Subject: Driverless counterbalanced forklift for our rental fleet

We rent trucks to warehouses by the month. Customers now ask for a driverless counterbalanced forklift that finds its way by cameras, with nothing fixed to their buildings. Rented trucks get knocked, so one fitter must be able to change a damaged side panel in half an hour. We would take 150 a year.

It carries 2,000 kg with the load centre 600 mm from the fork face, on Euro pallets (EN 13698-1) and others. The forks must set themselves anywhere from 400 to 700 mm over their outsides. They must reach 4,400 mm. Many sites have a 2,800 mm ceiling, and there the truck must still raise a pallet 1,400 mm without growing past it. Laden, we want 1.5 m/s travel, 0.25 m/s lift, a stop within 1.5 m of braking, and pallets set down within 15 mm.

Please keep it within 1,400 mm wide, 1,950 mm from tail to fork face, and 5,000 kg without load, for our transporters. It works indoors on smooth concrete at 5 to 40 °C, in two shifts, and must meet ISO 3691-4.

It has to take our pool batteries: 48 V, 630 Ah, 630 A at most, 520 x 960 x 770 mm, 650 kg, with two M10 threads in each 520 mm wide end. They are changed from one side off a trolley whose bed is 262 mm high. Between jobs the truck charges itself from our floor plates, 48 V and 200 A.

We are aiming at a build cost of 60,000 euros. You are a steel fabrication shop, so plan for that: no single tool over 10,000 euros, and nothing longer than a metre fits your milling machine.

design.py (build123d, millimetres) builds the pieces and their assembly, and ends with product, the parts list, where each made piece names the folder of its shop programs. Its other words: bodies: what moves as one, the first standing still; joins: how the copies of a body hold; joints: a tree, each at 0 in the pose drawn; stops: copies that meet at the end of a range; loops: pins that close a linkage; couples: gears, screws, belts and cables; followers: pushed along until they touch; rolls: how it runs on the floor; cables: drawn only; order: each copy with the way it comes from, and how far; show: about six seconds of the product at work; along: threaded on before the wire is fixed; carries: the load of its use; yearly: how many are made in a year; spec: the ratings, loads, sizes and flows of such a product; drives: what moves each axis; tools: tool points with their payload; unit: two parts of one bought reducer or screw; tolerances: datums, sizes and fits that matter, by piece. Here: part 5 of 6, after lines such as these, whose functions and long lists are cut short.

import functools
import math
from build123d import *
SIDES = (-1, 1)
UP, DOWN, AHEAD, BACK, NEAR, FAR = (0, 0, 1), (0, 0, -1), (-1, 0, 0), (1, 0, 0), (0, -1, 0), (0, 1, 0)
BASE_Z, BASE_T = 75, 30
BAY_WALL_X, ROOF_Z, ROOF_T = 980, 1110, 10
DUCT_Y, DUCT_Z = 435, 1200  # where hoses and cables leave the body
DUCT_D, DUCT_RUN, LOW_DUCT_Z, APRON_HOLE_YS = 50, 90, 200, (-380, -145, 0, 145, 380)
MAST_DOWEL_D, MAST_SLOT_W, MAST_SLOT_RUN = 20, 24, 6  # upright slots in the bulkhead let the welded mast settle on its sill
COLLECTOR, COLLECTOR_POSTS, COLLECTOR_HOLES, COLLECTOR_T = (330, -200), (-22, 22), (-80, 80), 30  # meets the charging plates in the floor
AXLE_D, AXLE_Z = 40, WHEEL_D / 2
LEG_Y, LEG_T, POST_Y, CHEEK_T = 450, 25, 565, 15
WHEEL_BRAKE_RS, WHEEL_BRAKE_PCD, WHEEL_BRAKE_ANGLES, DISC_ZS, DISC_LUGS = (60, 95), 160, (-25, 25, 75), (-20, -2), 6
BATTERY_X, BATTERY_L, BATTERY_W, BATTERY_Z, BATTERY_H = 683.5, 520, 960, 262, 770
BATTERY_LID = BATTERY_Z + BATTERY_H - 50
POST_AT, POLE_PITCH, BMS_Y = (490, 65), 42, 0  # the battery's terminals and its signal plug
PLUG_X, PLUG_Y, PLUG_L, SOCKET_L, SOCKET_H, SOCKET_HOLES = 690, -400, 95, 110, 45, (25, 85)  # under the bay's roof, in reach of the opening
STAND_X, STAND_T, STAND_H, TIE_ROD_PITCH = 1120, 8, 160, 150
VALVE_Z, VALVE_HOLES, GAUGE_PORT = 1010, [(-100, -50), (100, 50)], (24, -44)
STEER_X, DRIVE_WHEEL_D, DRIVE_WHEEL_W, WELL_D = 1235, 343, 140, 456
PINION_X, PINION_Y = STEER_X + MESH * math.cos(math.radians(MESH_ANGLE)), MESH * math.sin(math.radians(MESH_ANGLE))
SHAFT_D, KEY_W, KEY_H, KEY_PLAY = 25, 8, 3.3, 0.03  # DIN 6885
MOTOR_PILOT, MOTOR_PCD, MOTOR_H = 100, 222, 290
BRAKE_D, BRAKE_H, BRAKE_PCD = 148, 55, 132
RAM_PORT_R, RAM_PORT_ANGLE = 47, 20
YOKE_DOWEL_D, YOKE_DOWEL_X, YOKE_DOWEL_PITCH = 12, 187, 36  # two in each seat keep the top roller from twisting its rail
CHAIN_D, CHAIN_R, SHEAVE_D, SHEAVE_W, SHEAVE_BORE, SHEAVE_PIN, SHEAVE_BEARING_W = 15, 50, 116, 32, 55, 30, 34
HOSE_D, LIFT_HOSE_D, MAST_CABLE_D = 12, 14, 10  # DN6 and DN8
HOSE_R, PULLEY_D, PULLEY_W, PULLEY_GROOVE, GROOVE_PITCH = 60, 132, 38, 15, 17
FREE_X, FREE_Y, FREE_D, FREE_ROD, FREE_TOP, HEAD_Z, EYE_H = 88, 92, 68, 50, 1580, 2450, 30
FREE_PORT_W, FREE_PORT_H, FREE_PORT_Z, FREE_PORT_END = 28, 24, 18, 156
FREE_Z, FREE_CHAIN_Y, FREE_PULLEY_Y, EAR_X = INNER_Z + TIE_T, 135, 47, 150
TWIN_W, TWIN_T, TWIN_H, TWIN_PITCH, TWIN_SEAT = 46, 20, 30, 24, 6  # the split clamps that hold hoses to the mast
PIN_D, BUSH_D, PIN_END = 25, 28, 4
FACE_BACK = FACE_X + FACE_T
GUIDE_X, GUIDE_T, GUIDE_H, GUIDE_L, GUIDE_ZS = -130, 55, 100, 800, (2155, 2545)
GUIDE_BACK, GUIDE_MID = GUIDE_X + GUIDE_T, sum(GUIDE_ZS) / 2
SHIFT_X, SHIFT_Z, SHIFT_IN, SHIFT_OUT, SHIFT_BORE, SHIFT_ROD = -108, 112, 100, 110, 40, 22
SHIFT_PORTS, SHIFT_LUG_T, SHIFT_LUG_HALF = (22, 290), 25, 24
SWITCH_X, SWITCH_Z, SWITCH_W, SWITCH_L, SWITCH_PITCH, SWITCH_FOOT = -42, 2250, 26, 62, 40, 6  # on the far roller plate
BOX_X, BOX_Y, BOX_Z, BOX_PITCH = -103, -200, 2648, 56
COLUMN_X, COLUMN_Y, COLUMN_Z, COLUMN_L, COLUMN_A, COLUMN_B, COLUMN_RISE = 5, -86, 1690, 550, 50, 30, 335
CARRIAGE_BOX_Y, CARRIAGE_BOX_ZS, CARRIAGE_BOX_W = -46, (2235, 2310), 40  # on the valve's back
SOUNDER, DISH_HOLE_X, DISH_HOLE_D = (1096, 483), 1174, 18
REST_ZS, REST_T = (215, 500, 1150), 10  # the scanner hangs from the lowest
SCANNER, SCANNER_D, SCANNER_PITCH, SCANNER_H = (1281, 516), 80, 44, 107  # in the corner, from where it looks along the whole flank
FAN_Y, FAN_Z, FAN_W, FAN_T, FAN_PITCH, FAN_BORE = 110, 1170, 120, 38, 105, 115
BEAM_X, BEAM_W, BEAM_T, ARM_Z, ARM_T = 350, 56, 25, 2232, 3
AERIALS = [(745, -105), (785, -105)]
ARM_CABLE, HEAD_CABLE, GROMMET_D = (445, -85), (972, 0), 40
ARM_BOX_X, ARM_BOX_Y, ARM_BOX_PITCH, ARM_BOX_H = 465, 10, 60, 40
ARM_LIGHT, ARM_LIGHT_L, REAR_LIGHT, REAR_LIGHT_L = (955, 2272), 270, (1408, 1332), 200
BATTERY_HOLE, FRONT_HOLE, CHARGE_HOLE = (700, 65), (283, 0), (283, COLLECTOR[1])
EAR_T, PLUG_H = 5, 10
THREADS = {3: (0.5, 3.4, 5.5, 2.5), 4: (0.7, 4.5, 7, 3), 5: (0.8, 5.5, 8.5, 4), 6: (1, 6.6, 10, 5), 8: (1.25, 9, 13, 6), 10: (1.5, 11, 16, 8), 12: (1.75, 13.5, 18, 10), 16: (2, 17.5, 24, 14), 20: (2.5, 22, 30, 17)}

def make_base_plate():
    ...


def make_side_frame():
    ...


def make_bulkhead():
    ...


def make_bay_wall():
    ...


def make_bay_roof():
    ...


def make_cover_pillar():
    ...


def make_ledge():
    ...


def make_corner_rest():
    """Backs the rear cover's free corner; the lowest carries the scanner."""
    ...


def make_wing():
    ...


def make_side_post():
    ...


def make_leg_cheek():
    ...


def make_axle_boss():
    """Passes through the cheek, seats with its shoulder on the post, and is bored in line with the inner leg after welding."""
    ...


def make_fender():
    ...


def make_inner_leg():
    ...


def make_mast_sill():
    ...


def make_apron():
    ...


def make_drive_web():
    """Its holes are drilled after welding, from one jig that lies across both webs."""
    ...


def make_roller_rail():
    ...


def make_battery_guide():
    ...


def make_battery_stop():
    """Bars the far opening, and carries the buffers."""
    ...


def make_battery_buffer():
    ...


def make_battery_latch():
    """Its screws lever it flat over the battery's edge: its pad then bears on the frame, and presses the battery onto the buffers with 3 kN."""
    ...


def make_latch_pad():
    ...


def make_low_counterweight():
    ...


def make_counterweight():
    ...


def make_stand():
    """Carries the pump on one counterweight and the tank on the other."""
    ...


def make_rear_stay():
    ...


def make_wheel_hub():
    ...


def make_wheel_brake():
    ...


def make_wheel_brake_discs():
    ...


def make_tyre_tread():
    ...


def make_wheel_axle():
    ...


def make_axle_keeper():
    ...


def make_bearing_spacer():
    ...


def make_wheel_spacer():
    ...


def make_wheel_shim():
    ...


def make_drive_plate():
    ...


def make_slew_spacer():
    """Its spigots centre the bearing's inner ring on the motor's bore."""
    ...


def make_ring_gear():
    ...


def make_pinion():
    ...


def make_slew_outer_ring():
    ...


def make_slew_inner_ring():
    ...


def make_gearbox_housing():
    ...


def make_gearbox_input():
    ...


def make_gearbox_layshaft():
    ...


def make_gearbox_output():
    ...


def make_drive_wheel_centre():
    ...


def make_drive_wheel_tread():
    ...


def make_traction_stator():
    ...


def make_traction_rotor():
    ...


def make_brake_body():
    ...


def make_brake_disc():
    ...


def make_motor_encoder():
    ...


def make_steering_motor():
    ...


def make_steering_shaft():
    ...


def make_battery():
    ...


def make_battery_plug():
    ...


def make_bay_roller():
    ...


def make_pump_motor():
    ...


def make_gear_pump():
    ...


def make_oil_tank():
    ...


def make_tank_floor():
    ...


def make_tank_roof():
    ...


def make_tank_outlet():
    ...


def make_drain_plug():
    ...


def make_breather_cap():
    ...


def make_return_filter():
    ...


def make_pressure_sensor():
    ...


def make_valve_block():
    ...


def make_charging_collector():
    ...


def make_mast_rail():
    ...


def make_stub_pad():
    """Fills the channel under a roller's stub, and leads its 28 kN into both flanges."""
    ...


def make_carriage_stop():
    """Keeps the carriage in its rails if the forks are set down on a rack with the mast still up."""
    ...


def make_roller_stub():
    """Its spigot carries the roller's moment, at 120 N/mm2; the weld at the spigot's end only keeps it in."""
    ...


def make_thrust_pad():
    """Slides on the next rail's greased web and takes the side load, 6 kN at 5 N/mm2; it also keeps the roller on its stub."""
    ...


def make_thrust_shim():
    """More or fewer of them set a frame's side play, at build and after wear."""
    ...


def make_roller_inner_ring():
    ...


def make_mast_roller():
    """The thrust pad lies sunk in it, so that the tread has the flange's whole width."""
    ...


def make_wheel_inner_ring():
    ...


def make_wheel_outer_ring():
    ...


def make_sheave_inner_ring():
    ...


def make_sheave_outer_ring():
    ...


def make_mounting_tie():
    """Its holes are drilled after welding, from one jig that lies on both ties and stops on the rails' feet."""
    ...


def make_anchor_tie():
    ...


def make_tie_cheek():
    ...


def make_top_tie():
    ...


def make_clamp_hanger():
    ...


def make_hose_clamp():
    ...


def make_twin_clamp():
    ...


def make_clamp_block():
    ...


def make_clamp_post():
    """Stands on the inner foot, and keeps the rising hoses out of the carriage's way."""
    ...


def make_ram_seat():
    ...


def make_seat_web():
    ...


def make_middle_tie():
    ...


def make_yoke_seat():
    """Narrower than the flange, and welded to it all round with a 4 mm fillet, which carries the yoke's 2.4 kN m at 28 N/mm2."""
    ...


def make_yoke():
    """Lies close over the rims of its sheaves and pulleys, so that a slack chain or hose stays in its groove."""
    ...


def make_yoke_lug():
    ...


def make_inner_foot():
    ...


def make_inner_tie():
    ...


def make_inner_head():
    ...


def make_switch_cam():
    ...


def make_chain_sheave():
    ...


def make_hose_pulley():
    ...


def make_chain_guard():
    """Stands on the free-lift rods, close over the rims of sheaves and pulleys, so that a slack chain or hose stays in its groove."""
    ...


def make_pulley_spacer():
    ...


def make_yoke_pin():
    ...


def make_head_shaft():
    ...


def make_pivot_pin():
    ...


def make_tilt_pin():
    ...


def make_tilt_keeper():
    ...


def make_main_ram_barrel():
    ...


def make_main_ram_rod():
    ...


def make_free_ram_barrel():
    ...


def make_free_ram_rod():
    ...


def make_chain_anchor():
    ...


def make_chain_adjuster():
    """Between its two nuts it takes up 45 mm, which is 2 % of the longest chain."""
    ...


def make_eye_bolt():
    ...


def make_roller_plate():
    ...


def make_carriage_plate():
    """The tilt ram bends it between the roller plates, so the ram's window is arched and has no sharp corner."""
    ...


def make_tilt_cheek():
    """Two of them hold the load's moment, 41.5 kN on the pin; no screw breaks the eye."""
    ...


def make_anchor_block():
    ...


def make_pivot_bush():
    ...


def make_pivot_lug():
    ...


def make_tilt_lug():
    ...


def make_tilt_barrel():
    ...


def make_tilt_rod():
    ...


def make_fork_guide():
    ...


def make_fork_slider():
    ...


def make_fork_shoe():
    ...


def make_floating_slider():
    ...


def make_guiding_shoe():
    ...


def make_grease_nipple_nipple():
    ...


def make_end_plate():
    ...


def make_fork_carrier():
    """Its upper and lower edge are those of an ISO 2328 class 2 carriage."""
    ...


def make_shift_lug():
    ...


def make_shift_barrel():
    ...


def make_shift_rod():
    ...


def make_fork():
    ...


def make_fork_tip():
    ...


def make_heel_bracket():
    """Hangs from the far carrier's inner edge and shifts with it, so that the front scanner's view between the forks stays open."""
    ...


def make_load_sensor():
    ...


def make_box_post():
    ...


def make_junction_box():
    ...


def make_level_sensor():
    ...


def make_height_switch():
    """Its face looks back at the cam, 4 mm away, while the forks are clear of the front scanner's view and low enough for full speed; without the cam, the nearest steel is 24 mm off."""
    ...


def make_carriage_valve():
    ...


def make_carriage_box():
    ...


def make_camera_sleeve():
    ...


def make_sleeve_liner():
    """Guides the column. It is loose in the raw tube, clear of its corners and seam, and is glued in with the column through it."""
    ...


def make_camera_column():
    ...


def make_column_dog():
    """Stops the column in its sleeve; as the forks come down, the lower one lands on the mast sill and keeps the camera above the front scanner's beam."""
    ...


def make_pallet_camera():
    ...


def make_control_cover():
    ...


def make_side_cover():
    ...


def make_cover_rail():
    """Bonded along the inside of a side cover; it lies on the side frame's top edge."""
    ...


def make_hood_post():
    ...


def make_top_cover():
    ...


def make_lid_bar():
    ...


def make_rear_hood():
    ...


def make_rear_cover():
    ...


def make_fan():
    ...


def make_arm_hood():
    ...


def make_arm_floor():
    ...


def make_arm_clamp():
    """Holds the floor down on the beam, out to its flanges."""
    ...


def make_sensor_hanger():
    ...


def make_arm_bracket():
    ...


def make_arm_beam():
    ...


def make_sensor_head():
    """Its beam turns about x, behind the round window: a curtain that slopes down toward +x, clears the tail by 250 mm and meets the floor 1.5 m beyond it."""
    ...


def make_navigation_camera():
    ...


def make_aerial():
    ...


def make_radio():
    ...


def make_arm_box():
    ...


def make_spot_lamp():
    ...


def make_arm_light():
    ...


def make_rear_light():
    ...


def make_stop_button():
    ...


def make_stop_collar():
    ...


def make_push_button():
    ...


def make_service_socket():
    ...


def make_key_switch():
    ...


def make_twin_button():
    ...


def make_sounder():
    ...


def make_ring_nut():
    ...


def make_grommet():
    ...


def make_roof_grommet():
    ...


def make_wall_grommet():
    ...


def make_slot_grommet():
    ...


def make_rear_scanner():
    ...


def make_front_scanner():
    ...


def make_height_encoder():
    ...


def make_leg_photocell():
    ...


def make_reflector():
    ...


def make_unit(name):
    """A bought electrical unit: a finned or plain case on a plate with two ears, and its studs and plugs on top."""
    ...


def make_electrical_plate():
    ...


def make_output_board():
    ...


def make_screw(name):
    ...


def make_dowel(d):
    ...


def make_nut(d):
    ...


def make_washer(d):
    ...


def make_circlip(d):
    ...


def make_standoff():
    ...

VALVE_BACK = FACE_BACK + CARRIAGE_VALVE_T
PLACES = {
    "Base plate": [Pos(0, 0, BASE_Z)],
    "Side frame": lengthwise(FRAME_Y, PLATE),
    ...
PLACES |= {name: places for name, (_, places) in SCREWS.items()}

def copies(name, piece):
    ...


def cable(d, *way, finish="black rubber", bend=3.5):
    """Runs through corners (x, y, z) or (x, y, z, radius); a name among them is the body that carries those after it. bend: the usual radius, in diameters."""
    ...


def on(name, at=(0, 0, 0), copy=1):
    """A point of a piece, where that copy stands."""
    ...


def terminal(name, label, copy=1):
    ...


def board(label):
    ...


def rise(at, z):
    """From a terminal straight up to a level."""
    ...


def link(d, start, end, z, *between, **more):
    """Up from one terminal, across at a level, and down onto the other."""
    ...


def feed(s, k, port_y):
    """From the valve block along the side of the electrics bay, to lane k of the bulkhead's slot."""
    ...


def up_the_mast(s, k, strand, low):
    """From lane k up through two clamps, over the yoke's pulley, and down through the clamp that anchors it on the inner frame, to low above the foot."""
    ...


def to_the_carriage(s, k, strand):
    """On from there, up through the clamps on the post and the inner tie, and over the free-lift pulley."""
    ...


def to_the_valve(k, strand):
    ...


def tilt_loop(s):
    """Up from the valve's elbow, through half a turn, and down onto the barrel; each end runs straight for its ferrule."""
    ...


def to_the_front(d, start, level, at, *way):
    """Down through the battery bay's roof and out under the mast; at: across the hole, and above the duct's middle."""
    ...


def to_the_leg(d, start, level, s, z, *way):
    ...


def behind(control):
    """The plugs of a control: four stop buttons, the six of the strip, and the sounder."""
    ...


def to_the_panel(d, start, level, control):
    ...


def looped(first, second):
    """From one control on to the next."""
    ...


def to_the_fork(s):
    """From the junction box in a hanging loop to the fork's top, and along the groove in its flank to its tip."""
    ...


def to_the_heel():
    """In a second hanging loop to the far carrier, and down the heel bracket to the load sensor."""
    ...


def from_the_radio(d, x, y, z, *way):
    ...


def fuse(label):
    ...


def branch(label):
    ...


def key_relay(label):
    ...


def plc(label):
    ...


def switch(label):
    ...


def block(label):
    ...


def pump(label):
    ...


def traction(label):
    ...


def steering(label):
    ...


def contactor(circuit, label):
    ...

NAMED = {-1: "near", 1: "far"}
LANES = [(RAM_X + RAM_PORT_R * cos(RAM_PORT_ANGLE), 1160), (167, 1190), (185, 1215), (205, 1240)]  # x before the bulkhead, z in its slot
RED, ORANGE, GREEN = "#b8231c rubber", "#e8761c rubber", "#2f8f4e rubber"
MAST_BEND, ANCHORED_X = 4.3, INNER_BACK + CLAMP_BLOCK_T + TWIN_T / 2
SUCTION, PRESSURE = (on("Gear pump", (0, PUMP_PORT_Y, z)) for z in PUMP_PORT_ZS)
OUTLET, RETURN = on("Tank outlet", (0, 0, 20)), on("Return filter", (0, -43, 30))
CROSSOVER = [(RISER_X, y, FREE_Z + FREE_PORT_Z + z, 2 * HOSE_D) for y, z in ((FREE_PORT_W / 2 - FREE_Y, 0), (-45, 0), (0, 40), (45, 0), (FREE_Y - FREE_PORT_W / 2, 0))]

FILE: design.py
# Oil runs from the tank through the pump to the valve block. Its diverter sends it through the check valve to all four lift rams, or to the carriage valve.
# Laden, the free lift moves at 116 bar and the main lift at 163, so the free lift goes first; the lowering valve lets the oil back through the filter, under the oil's level.
# What runs over the pulleys, at 52.5 mm inside, is thermoplastic mast hose SAE 100R18, 210 bar, which bends to 32 mm (DN6) and 51 mm (DN8).
HOSES = [  # their crimped ends and swivel nuts are left off
    cable(28, OUTLET, (*OUTLET[:2], SUCTION[2], 85), (OUTLET[0], 250, SUCTION[2]), (1045, 160, SUCTION[2]), (1045, -180, SUCTION[2]), (STAND_X, -270, SUCTION[2]), SUCTION),
    cable(18, PRESSURE, (STAND_X, -295, PRESSURE[2]), (1035, -160, VALVE_Z - 20), (1035, -115, VALVE_Z - 20)),
    cable(16, *rise((RETURN[0], 100, VALVE_Z + 65), RETURN[2]), RETURN),
    *[cable(14, *feed(s, 0, 100), *rise(on("Main ram barrel", (RAM_PORT_R, 0, 50), k), LANES[0][1])[::-1], bend=MAST_BEND) for k, s in enumerate(SIDES, 1)],
    cable(LIFT_HOSE_D, *feed(-1, 1, 70), *up_the_mast(-1, 1, 1, FREE_PORT_Z), (ANCHORED_X, -FREE_Y - FREE_PORT_W / 2, FREE_Z + FREE_PORT_Z), bend=MAST_BEND),
    cable(HOSE_D, "inner frame", *CROSSOVER, finish="zinc steel"),  # steel pipe 12 x 1.5 to the far free-lift ram, 9 mm behind the carriage; its bow lets it into its unions
    cable(HOSE_D, *feed(1, 1, 70), *to_the_valve(1, 1), bend=MAST_BEND),
    cable(HOSE_D, *feed(1, 2, 40), *to_the_valve(2, 0), bend=MAST_BEND),
    *[tilt_loop(s) for s in SIDES],
    *[cable(8, "carriage", (FACE_BACK, s * y, z), "fork frame", (SHIFT_X, s * y, z), *rise(on("Shift barrel", (34, 0, port), k), z)[::-1])
      for k, s in ((1, 1), (2, -1)) for port, y, z in zip(SHIFT_PORTS, (10, 25), (GUIDE_MID - 22 + s * 20, GUIDE_MID - 22 + s * 5))],
]

# Supply rails
#   48 V, 640 A: battery with its own 630 A protection, 640 A plug and 120 mm2 to the main fuses. At their peaks all branches together draw 604 A.
#   48 V, pump: 355 A fuse, contactor 1, 70 mm2. The controller limits what it draws to 340 A.
#   48 V, travel: 250 A fuse, contactor 3, 50 mm2. The traction controller draws 220 A at most, and the steering controller, behind its own 50 A fuse, 30 A.
#   48 V, charging: 200 A fuse, contactor 2, 50 mm2 to the collector. The vehicle computer closes it only over the charger's plates.
#   48 V, 30 A fuse: the key relay, ahead of the contactors. The on button latches it while the key is turned; the off button or the key drops it, after the computers
#   have shut down, and then nothing draws from the battery. It feeds the converter, 14 A, and through a 5 A fuse the key inputs of the three controllers.
#   These charge their capacitors from there, and the safety controller closes contactors 1 and 3 only when all three report 90 % of the battery's voltage.
#   24 V, 25 A: converter to the fuse box. Its branches: each computer 4 A, safety controller 2 A, its relays 10 A, switch 1 A, each fan 1 A, arm 4 A, carriage 2 A.
#   24 V, 8 A each: the safety controller's two relay outputs, one for the output board (6.1 A) and one for the carriage's solenoids (2.2 A).
#   The battery's management: CAN and a pilot loop through the plug's pilot contacts to the vehicle computer. It gives charge, temperatures and current limits,
#   warns before it cuts off, and allows charging; the pilots part first when the plug is pulled.
# Drives and their cables
#   Pump motor, 400 A peak a phase: motor controller 1, three cores of 70 mm2, and a lead for its speed and temperature sensors.
#   Traction motor, 350 A peak a phase: motor controller 2, three cores of 35 mm2, and a lead from the encoder's first plug, which also brings the winding's temperature.
#   Steering motor, 40 A peak, with its first angle encoder: steering controller, one hybrid cable.
#   Lowering valve: motor controller 1's current-regulated valve output, 0 to 1.5 A, which ramps it from creep to full speed.
#   The two load-wheel brakes, motor brake, contactors 1 and 3, diverter valve, sounder and two rear lights: the output board's eight outputs, two cores each.
#   Tilt and fork valves: the carriage valve's CAN node, on the second computer's bus.
# Cables up the mast, from the terminal block
#   Carriage: one reeling cable to the carriage box, which parts it into fused and switched 24 V and CAN for the valve's node, Ethernet for the camera,
#   and the height switch's two channels, which run on cores of their own to the safety controller.
#   Arm: one cable to the arm box, which parts it into fused 24 V and Ethernet for the router, and the curtain scanner's supply and two channels,
#   which run on cores of their own to the safety controller. The router's outputs feed cameras, lights and lamp.
# Sensors and controls
#   Safety controller: the motor encoder's second plug, the second steering encoder, three floor scanners, curtain scanner, height encoder and switch, reset and start buttons,
#   the contactors' mirror contacts and the lift's pressure sensor. That stops lifting and travel over 2,200 kg, and lowering when the chains go slack.
#   The four stop buttons: two loops of the safety controller. It takes the torque off all three controllers and opens its relays:
#   the contactors drop, the lowering valve shuts and the three brakes fall in.
# Brakes: 2 x 400 N m at the load wheels and 24 x 32 N m at the drive wheel hold 10 kN, 16 % of the laden truck; forks first, with the drive wheel at its grip, they stop it with 13 %.
# The looms' ties and the leads of the sensors inside cylinders are left off
STUD_PITCH, POLES, PLUG_Z = (-32, 0, 32), [s * POLE_PITCH / 2 for s in SIDES], ROOF_Z - SOCKET_H / 2
BLACK_RUBBER = "black rubber"
POWER = [
    *[cable(20, *rise((POST_AT[0] + s, POST_AT[1], BATTERY_LID + 22), PLUG_Z), (POST_AT[0] + s, PLUG_Y + s, PLUG_Z), (PLUG_X - PLUG_L, PLUG_Y + s, PLUG_Z), finish=finish) for s, finish in zip(POLES, (BLACK_RUBBER, RED))],
    *[cable(20, (PLUG_X + SOCKET_L, PLUG_Y + s, PLUG_Z), (900 - s, PLUG_Y + s, PLUG_Z), (900 - s, BATTERY_HOLE[1] - s / 2, 1046), *rise((BATTERY_HOLE[0], BATTERY_HOLE[1] - s / 2, 1046), level), *rise(fuse(label), level)[::-1], finish=finish)
      for s, level, label, finish in zip(POLES, (1310, 1250), ("B-", "B+"), (BLACK_RUBBER, RED))],
    link(16, fuse("PUMP+"), contactor("pump", "IN"), 1290, finish=RED),
    link(16, contactor("pump", "OUT"), pump("B+"), 1290, finish=RED),
    link(16, fuse("PUMP-"), pump("B-"), 1380),
    link(14, fuse("DRIVE+"), contactor("drive", "IN"), 1330, finish=RED),
    link(14, contactor("drive", "OUT"), traction("B+"), 1280, finish=RED),
    link(14, fuse("DRIVE-"), traction("B-"), 1290),
    link(9, traction("S+"), steering("B+"), 1300, finish=RED),
    link(9, traction("S-"), steering("B-"), 1270),
    link(14, fuse("CHARGE+"), contactor("charge", "IN"), 1280, finish=RED),
    *[cable(14, *rise(on("Charging collector", (0, y, BASE_T + 15)), 400), *rise((CHARGE_HOLE[0], CHARGE_HOLE[1] + y / 2, 600), level), *rise(end, level)[::-1], finish=finish)
      for y, level, end, finish in zip(COLLECTOR_POSTS, (1230, 1280), (fuse("CHARGE-"), contactor("charge", "OUT")), (BLACK_RUBBER, RED))],
    link(7, fuse("SMALL+"), key_relay("IN+"), 1250, (610, 70), finish=RED),
    link(7, key_relay("OUT+"), terminal("Converter", "IN+"), 1230, (700, 235), finish=RED),
    link(7, fuse("SMALL-"), terminal("Converter", "IN-"), 1270),
    link(5, fuse("SMALL-"), key_relay("IN-"), 1300),
    link(5, key_relay("key"), pump("key"), 1400, finish=RED),
    link(5, pump("key2"), traction("key"), 1390, finish=RED),
    link(5, traction("key2"), steering("key"), 1290, finish=RED),
    *[link(16, pump(label), on("Pump motor", (-104, y, 320)), 1352, finish=ORANGE) for label, y in zip("UVW", STUD_PITCH)],
    *[cable(13, *rise(traction(label), 1275), (1175, y, 1275), (1175, y, 935), (STEER_X - 112, y, 860), on("Traction stator", (-112, y, MOTOR_H)), finish=ORANGE) for label, y in zip("UVW", STUD_PITCH)],
    link(12, steering("motor"), on("Steering motor", (-18, 0, 275 + PLUG_H)), 1370, (PINION_X, 150), finish=ORANGE),
]

GAUGE = on("Pressure sensor", (0, 0, 55 + PLUG_H))
SIGNALS = [
    # 24 V
    link(9, terminal("Converter", "out"), branch("in"), 1230, (610, 200)),
    link(6, branch("vehicle"), terminal("Computer", "power", 1), 1230),
    link(6, branch("vision"), terminal("Computer", "power", 2), 1230),
    link(6, branch("plc"), plc("power"), 1260),
    link(7, branch("relay"), plc("feed"), 1270),
    link(6, branch("switch"), switch("power"), 1230),
    link(6, branch("arm"), block("feed1"), 1220),
    link(6, branch("mast"), block("feed2"), 1210, (640, 20)),
    *[cable(5, *rise(branch(label), level), (1215, s * FAN_Y, level), (1215, s * FAN_Y, FAN_Z), on("Fan", (0, 0, -FAN_T), k)) for k, s, label, level in ((1, -1, "fan1", 1230), (2, 1, "fan2", 1350))],
    link(7, plc("relay"), board("supply"), 1270),
    # Ethernet and CAN
    link(6, switch("vehicle"), terminal("Computer", "net", 1), 1370, finish=GREEN),
    link(6, switch("vision"), terminal("Computer", "net", 2), 1390, finish=GREEN),
    link(6, switch("plc"), plc("net"), 1260, finish=GREEN),
    link(6, switch("arm"), block("net1"), 1220, finish=GREEN),
    link(6, switch("mast"), block("net2"), 1210, finish=GREEN),
    link(6, terminal("Computer", "can", 1), pump("can"), 1320, (620, -290)),
    link(6, pump("can2"), traction("can"), 1300, (790, -140)),
    link(6, traction("can2"), steering("can"), 1250, (760, 70)),
    link(6, terminal("Computer", "can", 2), block("can"), 1240),
    cable(6, *rise(on("Battery", (POST_AT[0] - BATTERY_X, BMS_Y, BATTERY_LID - BATTERY_Z + PLUG_H)), PLUG_Z), (POST_AT[0], PLUG_Y, PLUG_Z, 70), (PLUG_X - PLUG_L, PLUG_Y, PLUG_Z)),
    cable(6, (PLUG_X + SOCKET_L, PLUG_Y, PLUG_Z), (835, PLUG_Y, PLUG_Z), (835, PLUG_Y, 1044), *rise((CHARGE_HOLE[0] + 15, CHARGE_HOLE[1], 1044), 1250), *rise(terminal("Computer", "battery", 1), 1250)[::-1]),
    # Safe torque off, contactors, brakes and valves
    link(6, plc("stop"), pump("stop"), 1380),
    link(6, pump("stop2"), traction("stop"), 1340, (790, -110)),
    link(6, traction("stop2"), steering("stop"), 1280),
    link(7, plc("mast"), block("stop"), 1270),
    link(7, plc("outputs"), board("inputs"), 1270, (440, 120)),
    *[link(5, board("contactors"), contactor(circuit, "coil"), level) for circuit, level in (("pump", 1370), ("drive", 1280))],
    *[link(5, plc("mirror"), contactor(circuit, "mirror"), level) for circuit, level in (("pump", 1320), ("drive", 1290))],
    link(5, terminal("Computer", "charge", 1), contactor("charge", "coil"), 1330),
    link(6, board("brake"), on("Brake body", (0, 55, BRAKE_H)), 1470, (810, 140)),
    *[to_the_leg(6, board(f"{NAMED[s]}_wheel"), level, s, -9, (WHEEL_BRAKE_PCD / 2, s * APRON_HOLE_YS[-1], LOW_DUCT_Z - 9), (WHEEL_BRAKE_PCD / 2, s * APRON_HOLE_YS[-1], AXLE_Z), (WHEEL_BRAKE_PCD / 2, s * LEG_Y, AXLE_Z)) for s, level in zip(SIDES, (1250, 1200))],
    link(6, pump("valve"), on("Valve block", (-72, 18, 85)), 1350),
    link(6, board("diverter"), on("Valve block", (72, 18, 85)), 1270),
    # Feedback
    link(6, pump("encoder"), on("Pump motor", (0, 0, 320 + PLUG_H)), 1370),
    link(7, traction("encoder"), on("Motor encoder", (0, 14, 32 + PLUG_H)), 1290, (1040, 0)),
    link(7, plc("encoder"), on("Motor encoder", (0, -14, 32 + PLUG_H)), 1340),
    link(6, plc("angle"), on("Steering motor", (18, 0, 275 + PLUG_H)), 1330),
    cable(5, GAUGE, (GAUGE[0] + 20, *GAUGE[1:]), (GAUGE[0] + 20, 16, 1100), (GAUGE[0] + 20, 16, 1360), *rise(plc("pressure"), 1360)[::-1]),
    # Scanners, controls and signals
    cable(4, *rise(board("sounder"), 1380), (1205, -470, 1380), (1205, -538, 1400), (1205, -538, SOUNDER[1]), (SOUNDER[0], -538, SOUNDER[1]), behind(11)),
    *[cable(4, *rise(board(f"light{k}"), level), (1000, s * 230, level), (1260, s * 230, 1345), on("Rear light", (0, 0, -25), k), on("Rear light", copy=k)) for k, s, level in ((1, -1, 1220), (2, 1, 1220))],

    *[cable(7, *rise(plc(f"rear{k}"), level), (1200, s * 215, level), (1200, s * 215, 1000), (1465, s * 290, 1000), (1465, s * 290, REST_ZS[0] - 30), on("Rear scanner", (0, -115, -30), k), on("Rear scanner", (0, 1 - SCANNER_D / 2 - PLUG_H, -30), k))
      for k, s, level in ((1, -1, 1330), (2, 1, 1340))],
    to_the_panel(6, plc("stop1"), 1260, 1), looped(1, 2),
    to_the_panel(6, plc("stop2"), 1350, 3), looped(3, 4),
    to_the_panel(8, plc("strip"), 1380, 7), looped(7, 6), looped(7, 10),
    to_the_panel(6, key_relay("panel"), 1420, 8), looped(8, 9),
    to_the_panel(6, switch("service"), 1350, 5),
    to_the_front(7, plc("front"), 1260, (-4, 0), (118, -4, LOW_DUCT_Z)),
    to_the_front(6, plc("height"), 1260, (4, 0), (215, 4, LOW_DUCT_Z), (175, APRON_HOLE_YS[3], LOW_DUCT_Z), (95, APRON_HOLE_YS[3], LOW_DUCT_Z)),
    *[to_the_leg(5, plc("legs"), level, s, 6, (100, s * APRON_HOLE_YS[-1], LOW_DUCT_Z + 6), (40, s * 412, LOW_DUCT_Z), (-7, s * 412, LOW_DUCT_Z)) for s, level in zip(SIDES, (1250, 1250))],
    # The carriage
    cable(MAST_CABLE_D, *rise(block("mast"), 1310), (370, -DUCT_Y, 1310), (370, -DUCT_Y, LANES[2][1]), *to_the_carriage(-1, 2, 0), (FREE_X - HOSE_R, -FREE_PULLEY_Y - GROOVE_PITCH / 2, CARRIAGE_BOX_ZS[1]), bend=MAST_BEND),
    cable(6, "carriage", *[(x, CARRIAGE_BOX_Y + 2, z) for x, z in ((VALVE_BACK + CARRIAGE_BOX_W, 2272), (72, 2272), (72, 2350), (VALVE_BACK, 2350))]),
    cable(8, "carriage", (-17, -30, 2400), (-17, -30, BOX_Z), "fork frame", (BOX_X - 14, -30, BOX_Z), (BOX_X - 14, BOX_Y + 38, BOX_Z)),
    cable(5, "fork frame", (BOX_X - 14, BOX_Y - 38, BOX_Z + 24), (BOX_X - 14, -330, BOX_Z + 24), (-20, -GUIDE_L / 2 - 7, 2610), (-20, -GUIDE_L / 2 - 7, 2214)),
    *[to_the_fork(s) for s in SIDES],
    to_the_heel(),
    cable(5, "carriage", (SWITCH_X, 205, SWITCH_Z - SWITCH_W / 2), (SWITCH_X, 205, 2190), (-18, 195, 2150), (-18, 195, 2080), (-18, 20, 2080), (32, -56, 2080), (32, -56, CARRIAGE_BOX_ZS[0])),
    cable(6, "carriage", (12, -56, CARRIAGE_BOX_ZS[0]), (12, -56, 2070), (-32, -60, 2030), "camera", (-32, COLUMN_Y, COLUMN_Z + 40), (-32, COLUMN_Y, COLUMN_Z)),
    # The arm
    cable(LIFT_HOSE_D, *rise(block("arm"), 1360), (335, -DUCT_Y, 1360), (335, -DUCT_Y, LANES[3][1]), (LANES[3][0], -DUCT_Y, LANES[3][1]), (LANES[3][0], -DUCT_Y, 1690),
          *[on("Twin clamp", (x, TWIN_PITCH / 2, TWIN_T / 2), 5) for x in (-45, 50)], (290, -290, 1990, 120), (400, -110, 2030), (ARM_CABLE[0] - 4, ARM_CABLE[1], 2130), (ARM_CABLE[0] - 4, ARM_CABLE[1], 2340), *rise(on("Arm box", (-15, 15, ARM_BOX_H)), 2340)[::-1]),
    link(8, on("Arm box", (20, -20, ARM_BOX_H)), on("Radio", (-50, -10, 42)), 2310),
    cable(6, *rise(on("Arm box", (20, 20, ARM_BOX_H)), 2305), (720, 30, 2305), (900, 8, 2305), (HEAD_CABLE[0], 8, 2305), (HEAD_CABLE[0], 8, 2205), on("Sensor head", (-10, 8, 90)), on("Sensor head", (-10, 8, 50 + PLUG_H))),
    *[from_the_radio(4, 55, -35 + 10 * k, 2305, (x, -35 + 10 * k, 2305), (x, y, 2305), on("Aerial", (0, 0, 16), k + 1)) for k, (x, y) in enumerate(AERIALS)],
    *[from_the_radio(4, 35, s * 15, 2320, (ARM_LIGHT[0], s * 40, 2320), on("Arm light", (0, 0, -70), k), on("Arm light", copy=k)) for k, s in enumerate(SIDES, 1)],
    from_the_radio(6, 55, -8, 2305, (HEAD_CABLE[0], -8, 2305), (HEAD_CABLE[0], -8, 2208), (HEAD_CABLE[0], -72, 2208), on("Navigation camera", (-72, 40, -17)), on("Navigation camera", (-72, 22, -17))),
    cable(5, on("Radio", (-70, -30, 28)), (455, -88, 2263), (455, -88, 2190), (455, -135, 2190), (BEAM_X, -135, 2190), on("Spot lamp", (0, 14, -17))),
]


if __name__ == "__main__":
    assembly = Compound(children=[
        *copies("Base plate", make_base_plate()),  # Base plate
        *copies("Side frame", make_side_frame()),  # Side frame
        *copies("Bulkhead", make_bulkhead()),  # Bulkhead
        *copies("Bay wall", make_bay_wall()),  # Bay wall
        *copies("Bay roof", make_bay_roof()),  # Bay roof
        *copies("Cover pillar", make_cover_pillar()),  # Cover pillar
        *copies("Ledge", make_ledge()),  # Ledge
        *copies("Cover peg", make_dowel(10)),  # Cover peg
        *copies("Corner rest", make_corner_rest()),  # Corner rest
        *copies("Wing", make_wing()),  # Wing
        *copies("Side post", make_side_post()),  # Side post
        *copies("Leg cheek", make_leg_cheek()),  # Leg cheek
        *copies("Axle boss", make_axle_boss()),  # Axle boss
        *copies("Fender", make_fender()),  # Fender
        *copies("Inner leg", make_inner_leg()),  # Inner leg
        *copies("Mast sill", make_mast_sill()),  # Mast sill
        *copies("Apron", make_apron()),  # Apron
        *copies("Roof grommet", make_roof_grommet()),  # Roof grommet
        *copies("Wall grommet", make_wall_grommet()),  # Wall grommet
        *copies("Slot grommet", make_slot_grommet()),  # Slot grommet
        *copies("Drive web", make_drive_web()),  # Drive web
        *copies("Drive dowel", make_dowel(10)),  # Drive dowel
        *copies("Roller rail", make_roller_rail()),  # Roller rail
        *copies("Battery guide", make_battery_guide()),  # Battery guide
        *copies("Battery stop", make_battery_stop()),  # Battery stop
        *copies("Battery buffer", make_battery_buffer()),  # Battery buffer
        *copies("Bay roller", make_bay_roller()),  # Bay roller
        *copies("Battery", make_battery()),  # Battery
        *copies("Battery plug", make_battery_plug()),  # Battery plug
        *copies("Battery latch", make_battery_latch()),  # Battery latch
        *copies("Latch pad", make_latch_pad()),  # Latch pad
        *copies("Charging collector", make_charging_collector()),  # Charging collector
        *copies("Low counterweight", make_low_counterweight()),  # Low counterweight
        *copies("Counterweight", make_counterweight()),  # Counterweight
        *copies("Stand", make_stand()),  # Stand
        *copies("Tie washer", make_washer(20)),  # Tie washer
        *copies("Tie nut", make_nut(20)),  # Tie nut
        *copies("Rear stay", make_rear_stay()),  # Rear stay
        *copies("Pump motor", make_pump_motor()),  # Pump motor
        *copies("Gear pump", make_gear_pump()),  # Gear pump
        *copies("Tank floor", make_tank_floor()),  # Tank floor
        *copies("Oil tank", make_oil_tank()),  # Oil tank
        *copies("Tank roof", make_tank_roof()),  # Tank roof
        *copies("Tank outlet", make_tank_outlet()),  # Tank outlet
        *copies("Drain plug", make_drain_plug()),  # Drain plug
        *copies("Breather cap", make_breather_cap()),  # Breather cap
        *copies("Return filter", make_return_filter()),  # Return filter
        *copies("Valve block", make_valve_block()),  # Valve block
        *copies("Pressure sensor", make_pressure_sensor()),  # Pressure sensor
        *copies("Wheel hub", make_wheel_hub()),  # Wheel hub
        *copies("Tyre tread", make_tyre_tread()),  # Tyre tread
        *copies("Wheel brake", make_wheel_brake()),  # Wheel brake
        *copies("Wheel brake discs", make_wheel_brake_discs()),  # Wheel brake discs
        *copies("Wheel inner ring", make_wheel_inner_ring()),  # Wheel inner ring
        *copies("Wheel outer ring", make_wheel_outer_ring()),  # Wheel outer ring
        *copies("Bearing spacer", make_bearing_spacer()),  # Bearing spacer
        *copies("Wheel spacer", make_wheel_spacer()),  # Wheel spacer
        *copies("Wheel shim", make_wheel_shim()),  # Wheel shim
        *copies("Wheel axle", make_wheel_axle()),  # Wheel axle
        *copies("Axle keeper", make_axle_keeper()),  # Axle keeper
        *copies("Drive plate", make_drive_plate()),  # Drive plate
        *copies("Slew spacer", make_slew_spacer()),  # Slew spacer
        *copies("Slew inner ring", make_slew_inner_ring()),  # Slew inner ring
        *copies("Slew outer ring", make_slew_outer_ring()),  # Slew outer ring
        *copies("Ring gear", make_ring_gear()),  # Ring gear
        *copies("Pinion", make_pinion()),  # Pinion
        *copies("Steering motor", make_steering_motor()),  # Steering motor
        *copies("Steering shaft", make_steering_shaft()),  # Steering shaft
        *copies("Pinion clip", make_circlip(SHAFT_D)),  # Pinion clip
        *copies("Gearbox housing", make_gearbox_housing()),  # Gearbox housing
        *copies("Gearbox input", make_gearbox_input()),  # Gearbox input
        *copies("Gearbox layshaft", make_gearbox_layshaft()),  # Gearbox layshaft
        *copies("Gearbox output", make_gearbox_output()),  # Gearbox output
        *copies("Drive wheel centre", make_drive_wheel_centre()),  # Drive wheel centre
        *copies("Drive wheel tread", make_drive_wheel_tread()),  # Drive wheel tread
        *copies("Traction stator", make_traction_stator()),  # Traction stator
        *copies("Traction rotor", make_traction_rotor()),  # Traction rotor
        *copies("Brake body", make_brake_body()),  # Brake body
        *copies("Brake disc", make_brake_disc()),  # Brake disc
        *copies("Motor encoder", make_motor_encoder()),  # Motor encoder
        *copies("Mast rail", make_mast_rail()),  # Mast rail
        *copies("Stub pad", make_stub_pad()),  # Stub pad
        *copies("Carriage stop", make_carriage_stop()),  # Carriage stop
        *copies("Roller stub", make_roller_stub()),  # Roller stub
        *copies("Roller inner ring", make_roller_inner_ring()),  # Roller inner ring
        *copies("Mast roller", make_mast_roller()),  # Mast roller
        *copies("Thrust shim", make_thrust_shim()),  # Thrust shim
        *copies("Thrust pad", make_thrust_pad()),  # Thrust pad
        *copies("Mounting tie", make_mounting_tie()),  # Mounting tie
        *copies("Mast dowel", make_dowel(MAST_DOWEL_D)),  # Mast dowel
        *copies("Mast washer", make_washer(20)),  # Mast washer
        *copies("Anchor tie", make_anchor_tie()),  # Anchor tie
        *copies("Tie cheek", make_tie_cheek()),  # Tie cheek
        *copies("Top tie", make_top_tie()),  # Top tie
        *copies("Clamp hanger", make_clamp_hanger()),  # Clamp hanger
        *copies("Hose clamp", make_hose_clamp()),  # Hose clamp
        *copies("Clamp block", make_clamp_block()),  # Clamp block
        *copies("Clamp post", make_clamp_post()),  # Clamp post
        *copies("Twin clamp", make_twin_clamp()),  # Twin clamp
        *copies("Ram seat", make_ram_seat()),  # Ram seat
        *copies("Seat web", make_seat_web()),  # Seat web
        *copies("Main ram barrel", make_main_ram_barrel()),  # Main ram barrel
        *copies("Main ram rod", make_main_ram_rod()),  # Main ram rod
        *copies("Ram shim", make_washer(8)),  # Ram shim
        *copies("Middle tie", make_middle_tie()),  # Middle tie
        *copies("Yoke seat", make_yoke_seat()),  # Yoke seat
        *copies("Yoke dowel", make_dowel(YOKE_DOWEL_D)),  # Yoke dowel
        *copies("Yoke", make_yoke()),  # Yoke
        *copies("Yoke lug", make_yoke_lug()),  # Yoke lug
        *copies("Yoke pin", make_yoke_pin()),  # Yoke pin
        *copies("Yoke clip", make_circlip(SHEAVE_PIN)),  # Yoke clip
        *copies("Eye bolt", make_eye_bolt()),  # Eye bolt
        *copies("Chain sheave", make_chain_sheave()),  # Chain sheave
        *copies("Sheave inner ring", make_sheave_inner_ring()),  # Sheave inner ring
        *copies("Sheave outer ring", make_sheave_outer_ring()),  # Sheave outer ring
        *copies("Hose pulley", make_hose_pulley()),  # Hose pulley
        *copies("Chain anchor", make_chain_anchor()),  # Chain anchor
        *copies("Chain adjuster", make_chain_adjuster()),  # Chain adjuster
        *copies("Adjuster nut", make_nut(16)),  # Adjuster nut
        *copies("Inner foot", make_inner_foot()),  # Inner foot
        *copies("Inner tie", make_inner_tie()),  # Inner tie
        *copies("Ear dowel", make_dowel(10)),  # Ear dowel
        *copies("Inner head", make_inner_head()),  # Inner head
        *copies("Switch cam", make_switch_cam()),  # Switch cam
        *copies("Free ram barrel", make_free_ram_barrel()),  # Free ram barrel
        *copies("Free ram rod", make_free_ram_rod()),  # Free ram rod
        *copies("Head shaft", make_head_shaft()),  # Head shaft
        *copies("Head clip", make_circlip(SHEAVE_PIN)),  # Head clip
        *copies("Chain guard", make_chain_guard()),  # Chain guard
        *copies("Pulley spacer", make_pulley_spacer()),  # Pulley spacer
        *copies("Roller plate", make_roller_plate()),  # Roller plate
        *copies("Carriage plate", make_carriage_plate()),  # Carriage plate
        *copies("Tilt cheek", make_tilt_cheek()),  # Tilt cheek
        *copies("Anchor block", make_anchor_block()),  # Anchor block
        *copies("Pivot bush", make_pivot_bush()),  # Pivot bush
        *copies("Pivot pin", make_pivot_pin()),  # Pivot pin
        *copies("Pivot clip", make_circlip(PIN_D)),  # Pivot clip
        *copies("Tilt pin", make_tilt_pin()),  # Tilt pin
        *copies("Tilt keeper", make_tilt_keeper()),  # Tilt keeper
        *copies("Tilt barrel", make_tilt_barrel()),  # Tilt barrel
        *copies("Tilt rod", make_tilt_rod()),  # Tilt rod
        *copies("Carriage valve", make_carriage_valve()),  # Carriage valve
        *copies("Carriage box", make_carriage_box()),  # Carriage box
        *copies("Height switch", make_height_switch()),  # Height switch
        *copies("Camera sleeve", make_camera_sleeve()),  # Camera sleeve
        *copies("Sleeve liner", make_sleeve_liner()),  # Sleeve liner
        *copies("Camera column", make_camera_column()),  # Camera column
        *copies("Column dog", make_column_dog()),  # Column dog
        *copies("Pallet camera", make_pallet_camera()),  # Pallet camera
        *copies("Fork guide", make_fork_guide()),  # Fork guide
        *copies("End plate", make_end_plate()),  # End plate
        *copies("Pivot lug", make_pivot_lug()),  # Pivot lug
        *copies("Tilt lug", make_tilt_lug()),  # Tilt lug
        *copies("Heel bracket", make_heel_bracket()),  # Heel bracket
        *copies("Load sensor", make_load_sensor()),  # Load sensor
        *copies("Box post", make_box_post()),  # Box post
        *copies("Junction box", make_junction_box()),  # Junction box
        *copies("Level sensor", make_level_sensor()),  # Level sensor
        *copies("Shift barrel", make_shift_barrel()),  # Shift barrel
        *copies("Shift rod", make_shift_rod()),  # Shift rod
        *copies("Shift washer", make_washer(16)),  # Shift washer
        *copies("Shift nut", make_nut(16)),  # Shift nut
        *copies("Shift lug", make_shift_lug()),  # Shift lug
        *copies("Fork carrier", make_fork_carrier()),  # Fork carrier
        *copies("Fork slider", make_fork_slider()),  # Fork slider
        *copies("Slider dowel", make_dowel(10)),  # Slider dowel
        *copies("Fork shoe", make_fork_shoe()),  # Fork shoe
        *copies("Floating slider", make_floating_slider()),  # Floating slider
        *copies("Guiding shoe", make_guiding_shoe()),  # Guiding shoe
        *copies("Grease nipple", make_grease_nipple_nipple()),  # Grease nipple
        *copies("Fork", make_fork()),  # Fork
        *copies("Fork tip", make_fork_tip()),  # Fork tip
        *copies("Control cover", make_control_cover()),  # Control cover
        *copies("Side cover", make_side_cover()),  # Side cover
        *copies("Cover rail", make_cover_rail()),  # Cover rail
        *copies("Rail washer", make_washer(6)),  # Rail washer
        *copies("Top cover", make_top_cover()),  # Top cover
        *copies("Lid bar", make_lid_bar()),  # Lid bar
        *copies("Rear hood", make_rear_hood()),  # Rear hood
        *copies("Rear cover", make_rear_cover()),  # Rear cover
        *copies("Fan", make_fan()),  # Fan
        *copies("Rear light", make_rear_light()),  # Rear light
        *copies("Stop collar", make_stop_collar()),  # Stop collar
        *copies("Stop button", make_stop_button()),  # Stop button
        *copies("Service socket", make_service_socket()),  # Service socket
        *copies("Reset button", make_push_button()),  # Reset button
        *copies("Key switch", make_key_switch()),  # Key switch
        *copies("Twin button", make_twin_button()),  # Twin button
        *copies("Start button", make_push_button()),  # Start button
        *copies("Sounder", make_sounder()),  # Sounder
        *copies("Ring nut", make_ring_nut()),  # Ring nut
        *copies("Cover washer", make_washer(6)),  # Cover washer
        *copies("Reflector", make_reflector()),  # Reflector
        *copies("Rear scanner", make_rear_scanner()),  # Rear scanner
        *copies("Front scanner", make_front_scanner()),  # Front scanner
        *copies("Height encoder", make_height_encoder()),  # Height encoder
        *copies("Leg photocell", make_leg_photocell()),  # Leg photocell
        *copies("Arm bracket", make_arm_bracket()),  # Arm bracket
        *copies("Arm beam", make_arm_beam()),  # Arm beam
        *copies("Arm floor", make_arm_floor()),  # Arm floor
        *copies("Arm clamp", make_arm_clamp()),  # Arm clamp
        *copies("Arm hood", make_arm_hood()),  # Arm hood
        *copies("Grommet", make_grommet()),  # Grommet
        *copies("Hood post", make_hood_post()),  # Hood post
        *copies("Arm light", make_arm_light()),  # Arm light
        *copies("Sensor hanger", make_sensor_hanger()),  # Sensor hanger
        *copies("Hanger nut", make_nut(5)),  # Hanger nut
        *copies("Sensor head", make_sensor_head()),  # Sensor head
        *copies("Navigation camera", make_navigation_camera()),  # Navigation camera
        *copies("Aerial", make_aerial()),  # Aerial
        *copies("Aerial nut", make_nut(10)),  # Aerial nut
        *copies("Radio", make_radio()),  # Radio
        *copies("Arm box", make_arm_box()),  # Arm box
        *copies("Spot lamp", make_spot_lamp()),  # Spot lamp
        *copies("Electrical plate", make_electrical_plate()),  # Electrical plate
        *copies("Motor controller", make_unit("Motor controller")),  # Motor controller
        *copies("Steering controller", make_unit("Steering controller")),  # Steering controller
        *copies("Main fuse", make_unit("Main fuse")),  # Main fuse
        *copies("Main contactor", make_unit("Main contactor")),  # Main contactor
        *copies("Key relay", make_unit("Key relay")),  # Key relay
        *copies("Converter", make_unit("Converter")),  # Converter
        *copies("Fuse box", make_unit("Fuse box")),  # Fuse box
        *copies("Terminal block", make_unit("Terminal block")),  # Terminal block
        *copies("Computer", make_unit("Computer")),  # Computer
        *copies("Safety controller", make_unit("Safety controller")),  # Safety controller
        *copies("Network switch", make_unit("Network switch")),  # Network switch
        *copies("Standoff", make_standoff()),  # Standoff
        *copies("Output board", make_output_board()),  # Output board
        *copies("Cheek screw", make_screw("Cheek screw")),  # Cheek screw
        *copies("Keeper screw", make_screw("Keeper screw")),  # Keeper screw
        *copies("Wheel brake screw", make_screw("Wheel brake screw")),  # Wheel brake screw
        *copies("Photocell screw", make_screw("Photocell screw")),  # Photocell screw
        *copies("Sill screw", make_screw("Sill screw")),  # Sill screw
        *copies("Scanner screw", make_screw("Scanner screw")),  # Scanner screw
        *copies("Latch screw", make_screw("Latch screw")),  # Latch screw
        *copies("Collector screw", make_screw("Collector screw")),  # Collector screw
        *copies("Socket screw", make_screw("Socket screw")),  # Socket screw
        *copies("Tie rod", make_screw("Tie rod")),  # Tie rod
        *copies("Stay screw", make_screw("Stay screw")),  # Stay screw
        *copies("Pump screw", make_screw("Pump screw")),  # Pump screw
        *copies("Pump bolt", make_screw("Pump bolt")),  # Pump bolt
        *copies("Tank screw", make_screw("Tank screw")),  # Tank screw
        *copies("Filter screw", make_screw("Filter screw")),  # Filter screw
        *copies("Valve screw", make_screw("Valve screw")),  # Valve screw
        *copies("Wheel screw", make_screw("Wheel screw")),  # Wheel screw
        *copies("Gear screw", make_screw("Gear screw")),  # Gear screw
        *copies("Outer ring screw", make_screw("Outer ring screw")),  # Outer ring screw
        *copies("Inner ring screw", make_screw("Inner ring screw")),  # Inner ring screw
        *copies("Steering screw", make_screw("Steering screw")),  # Steering screw
        *copies("Motor screw", make_screw("Motor screw")),  # Motor screw
        *copies("Brake screw", make_screw("Brake screw")),  # Brake screw
        *copies("Encoder screw", make_screw("Encoder screw")),  # Encoder screw
        *copies("Drive screw", make_screw("Drive screw")),  # Drive screw
        *copies("Mast screw", make_screw("Mast screw")),  # Mast screw
        *copies("Thrust screw", make_screw("Thrust screw")),  # Thrust screw
        *copies("Ram set screw", make_screw("Ram set screw")),  # Ram set screw
        *copies("Ram screw", make_screw("Ram screw")),  # Ram screw
        *copies("Yoke screw", make_screw("Yoke screw")),  # Yoke screw
        *copies("Foot screw", make_screw("Foot screw")),  # Foot screw
        *copies("Head set screw", make_screw("Head set screw")),  # Head set screw
        *copies("Guard screw", make_screw("Guard screw")),  # Guard screw
        *copies("Pin set screw", make_screw("Pin set screw")),  # Pin set screw
        *copies("Tilt keeper screw", make_screw("Tilt keeper screw")),  # Tilt keeper screw
        *copies("Clamp screw", make_screw("Clamp screw")),  # Clamp screw
        *copies("Twin clamp screw", make_screw("Twin clamp screw")),  # Twin clamp screw
        *copies("Manifold screw", make_screw("Manifold screw")),  # Manifold screw
        *copies("Carriage box screw", make_screw("Carriage box screw")),  # Carriage box screw
        *copies("Dog screw", make_screw("Dog screw")),  # Dog screw
        *copies("Camera screw", make_screw("Camera screw")),  # Camera screw
        *copies("Shift screw", make_screw("Shift screw")),  # Shift screw
        *copies("Slider screw", make_screw("Slider screw")),  # Slider screw
        *copies("Fork lock screw", make_screw("Fork lock screw")),  # Fork lock screw
        *copies("Tip screw", make_screw("Tip screw")),  # Tip screw
        *copies("Heel screw", make_screw("Heel screw")),  # Heel screw
        *copies("Box screw", make_screw("Box screw")),  # Box screw
        *copies("Level screw", make_screw("Level screw")),  # Level screw
        *copies("Switch screw", make_screw("Switch screw")),  # Switch screw
        *copies("Rail screw", make_screw("Rail screw")),  # Rail screw
        *copies("Fan screw", make_screw("Fan screw")),  # Fan screw
        *copies("Rear screw", make_screw("Rear screw")),  # Rear screw
        *copies("Lid screw", make_screw("Lid screw")),  # Lid screw
        *copies("Hood screw", make_screw("Hood screw")),  # Hood screw
        *copies("Bracket screw", make_screw("Bracket screw")),  # Bracket screw
        *copies("Arm screw", make_screw("Arm screw")),  # Arm screw
        *copies("Post screw", make_screw("Post screw")),  # Post screw
        *copies("Hanger screw", make_screw("Hanger screw")),  # Hanger screw
        *copies("Sensor screw", make_screw("Sensor screw")),  # Sensor screw
        *copies("Visor screw", make_screw("Visor screw")),  # Visor screw
        *copies("Radio screw", make_screw("Radio screw")),  # Radio screw
        *copies("Arm box screw", make_screw("Arm box screw")),  # Arm box screw
        *copies("Lamp screw", make_screw("Lamp screw")),  # Lamp screw
        *copies("Plate screw", make_screw("Plate screw")),  # Plate screw
        *copies("Unit screw", make_screw("Unit screw")),  # Unit screw
        *copies("Board screw", make_screw("Board screw")),  # Board screw
    ])


# ---------------------------------------------------------------- the product

def every(*names):
    return [f"{name}-{k + 1}" for name in names for k in range(len(PLACES[name]))]


def some(name, *numbers):
    return [f"{name}-{k}" for k in numbers]


def side(s, *names):
    """The copies on one side: the first half of each name's copies is on the near one."""
    return [copy for name in names for k, copy in enumerate(every(name)) if (2 * k >= len(PLACES[name])) == (s > 0)]


def place_of(copy):
    name, _, k = copy.rpartition("-")
    return PLACES[name][int(k) - 1]


def axis_of(copy):
    return [round(v, 4) + 0.0 for v in place_of(copy).z_axis.direction]


def listed(what):
    return every(what) if isinstance(what, str) else what


def join(how, first, *others):
    """Joins the copies of first, in their order, to those of each of the others."""
    a = listed(first)
    return [[a[k * len(a) // n], b[k * len(b) // n], how] for b in map(listed, others) for n in [max(len(a), len(b))] for k in range(n)]


def put(what, way=UP, travel=300):
    return [{"put": listed(what), "from": list(way), "travel": travel}]


def lead(what, *moves):
    """A way in of several straight moves, listed from the place outward."""
    return [{"put": listed(what), "path": [list(move) for move in moves]}]


def stack(what, way=UP, travel=300):
    return [step for copy in listed(what) for step in put([copy], way, travel)]


def along(what, travel=100, sign=1):
    """Each copy goes in along its own axis, as a screw does."""
    ways = {}
    for copy in listed(what):
        ways.setdefault(tuple(sign * v for v in axis_of(copy)), []).append(copy)
    return [step for way, group in ways.items() for step in put(group, way, travel)]


def sideways(name, travel=200, sign=1):
    """Each side's copies come from that side; with sign -1, from the middle."""
    return [step for s in SIDES for step in put(side(s, name), (0, sign * s, 0), travel)]


def group(name, *steps):
    return [{"group": name, "steps": [step for part in steps for step in part]}]


def made(name, material, finish, **more):
    return {name: {"folder": name.lower().replace(" ", "_"), "material": material, "finish": finish, **more}}


def bought(name, sold_as, material, finish, grams, *threads):
    return {name: {"bought": sold_as, "material": material, "finish": finish, "grams": grams, **({"threads": list(threads)} if threads else {})}}


def thread(d, at, way, length, male=False, pitch=None):
    return {"male": male, "d": d, "pitch": pitch or THREADS[d][0], "from": list(at), "to": [a + length * w for a, w in zip(at, way)]}


def hinge(name, on, copy, moves=None, **more):
    """About the axis of that copy."""
    return {"name": name, "type": "hinge", "on": on, "moves": moves or name, "at": [round(v, 3) for v in place_of(copy).position], "axis": [abs(v) for v in axis_of(copy)], **more}


def slide(name, on, moves, at, axis, low, high, **more):
    return {"name": name, "type": "slide", "on": on, "moves": moves, "at": list(at), "axis": list(axis), "range": [low, high], **more}


S355, S235, SHAFT = "structural steel S355", "mild steel S235", "hardened shaft steel"
WHITE, GREY, BLACK = "#e6e7e4 paint", "#4b5459 paint", "#26292c paint"
WHITE_ABS, DARK, TREAD = "#e6e7e4 plastic", "black plastic", "#a9662c plastic"
NECK = thread(22, (0, 0, -2), DOWN, 16, True, 1.5)
GEARBOX = "bevel-helical wheel gearbox 24:1, 1400 N m, 25 kN wheel load, with input coupling, taper rollers, lip seal and oil"
TRACTION_MOTOR = "induction motor 48 V 6.5 kW, 27 N m at 2270 rpm, with temperature sensor"
STEERING_MOTOR = "planetary gear motor 48 V 0.6 kW, 53:1, 90 N m, with two absolute encoders"
SLEW = "bolted crossed roller bearing 160 x 295 x 35, static 173 kN"
BRAKE = "spring-applied brake 32 N m, 24 V, bore 25, 148 x 54.9"
MAIN_RAM = "hydraulic plunger cylinder 45 x 1630, 200 bar, with hose-burst valve"
FREE_RAM = "hydraulic plunger cylinder 50 x 800, 200 bar, with hose-burst valve"
TILT_CYLINDER = "hydraulic cylinder 60/30 x 42, eye ends for 25 mm pins, 200 bar, with position sensor"
SHIFT_CYLINDER = "hydraulic cylinder 40/22 x 210, M16 base, M16 rod end, 200 bar, with position sensor"
MAST_ROLLER = "mast roller bearing 35 x 88.5 x 33, inner ring 28 wide, sealed, static 70 kN"
SHEAVE_BEARING = "sheave bearing SL04 5006, 30 x 55 x 34, sealed"
WHEEL_BEARING = "ball bearing 6308-2RS, 40 x 90 x 23"
TYRE = "braked load wheel 285 x 100, 3000 kg, polyurethane on an iron centre with seats for 6308 bearings, built-in spring-applied multi-disc brake 400 N m, 24 V 30 W"
DRIVE_WHEEL = "polyurethane drive wheel 343 x 140, five holes, 3000 kg"

PIECES = {}
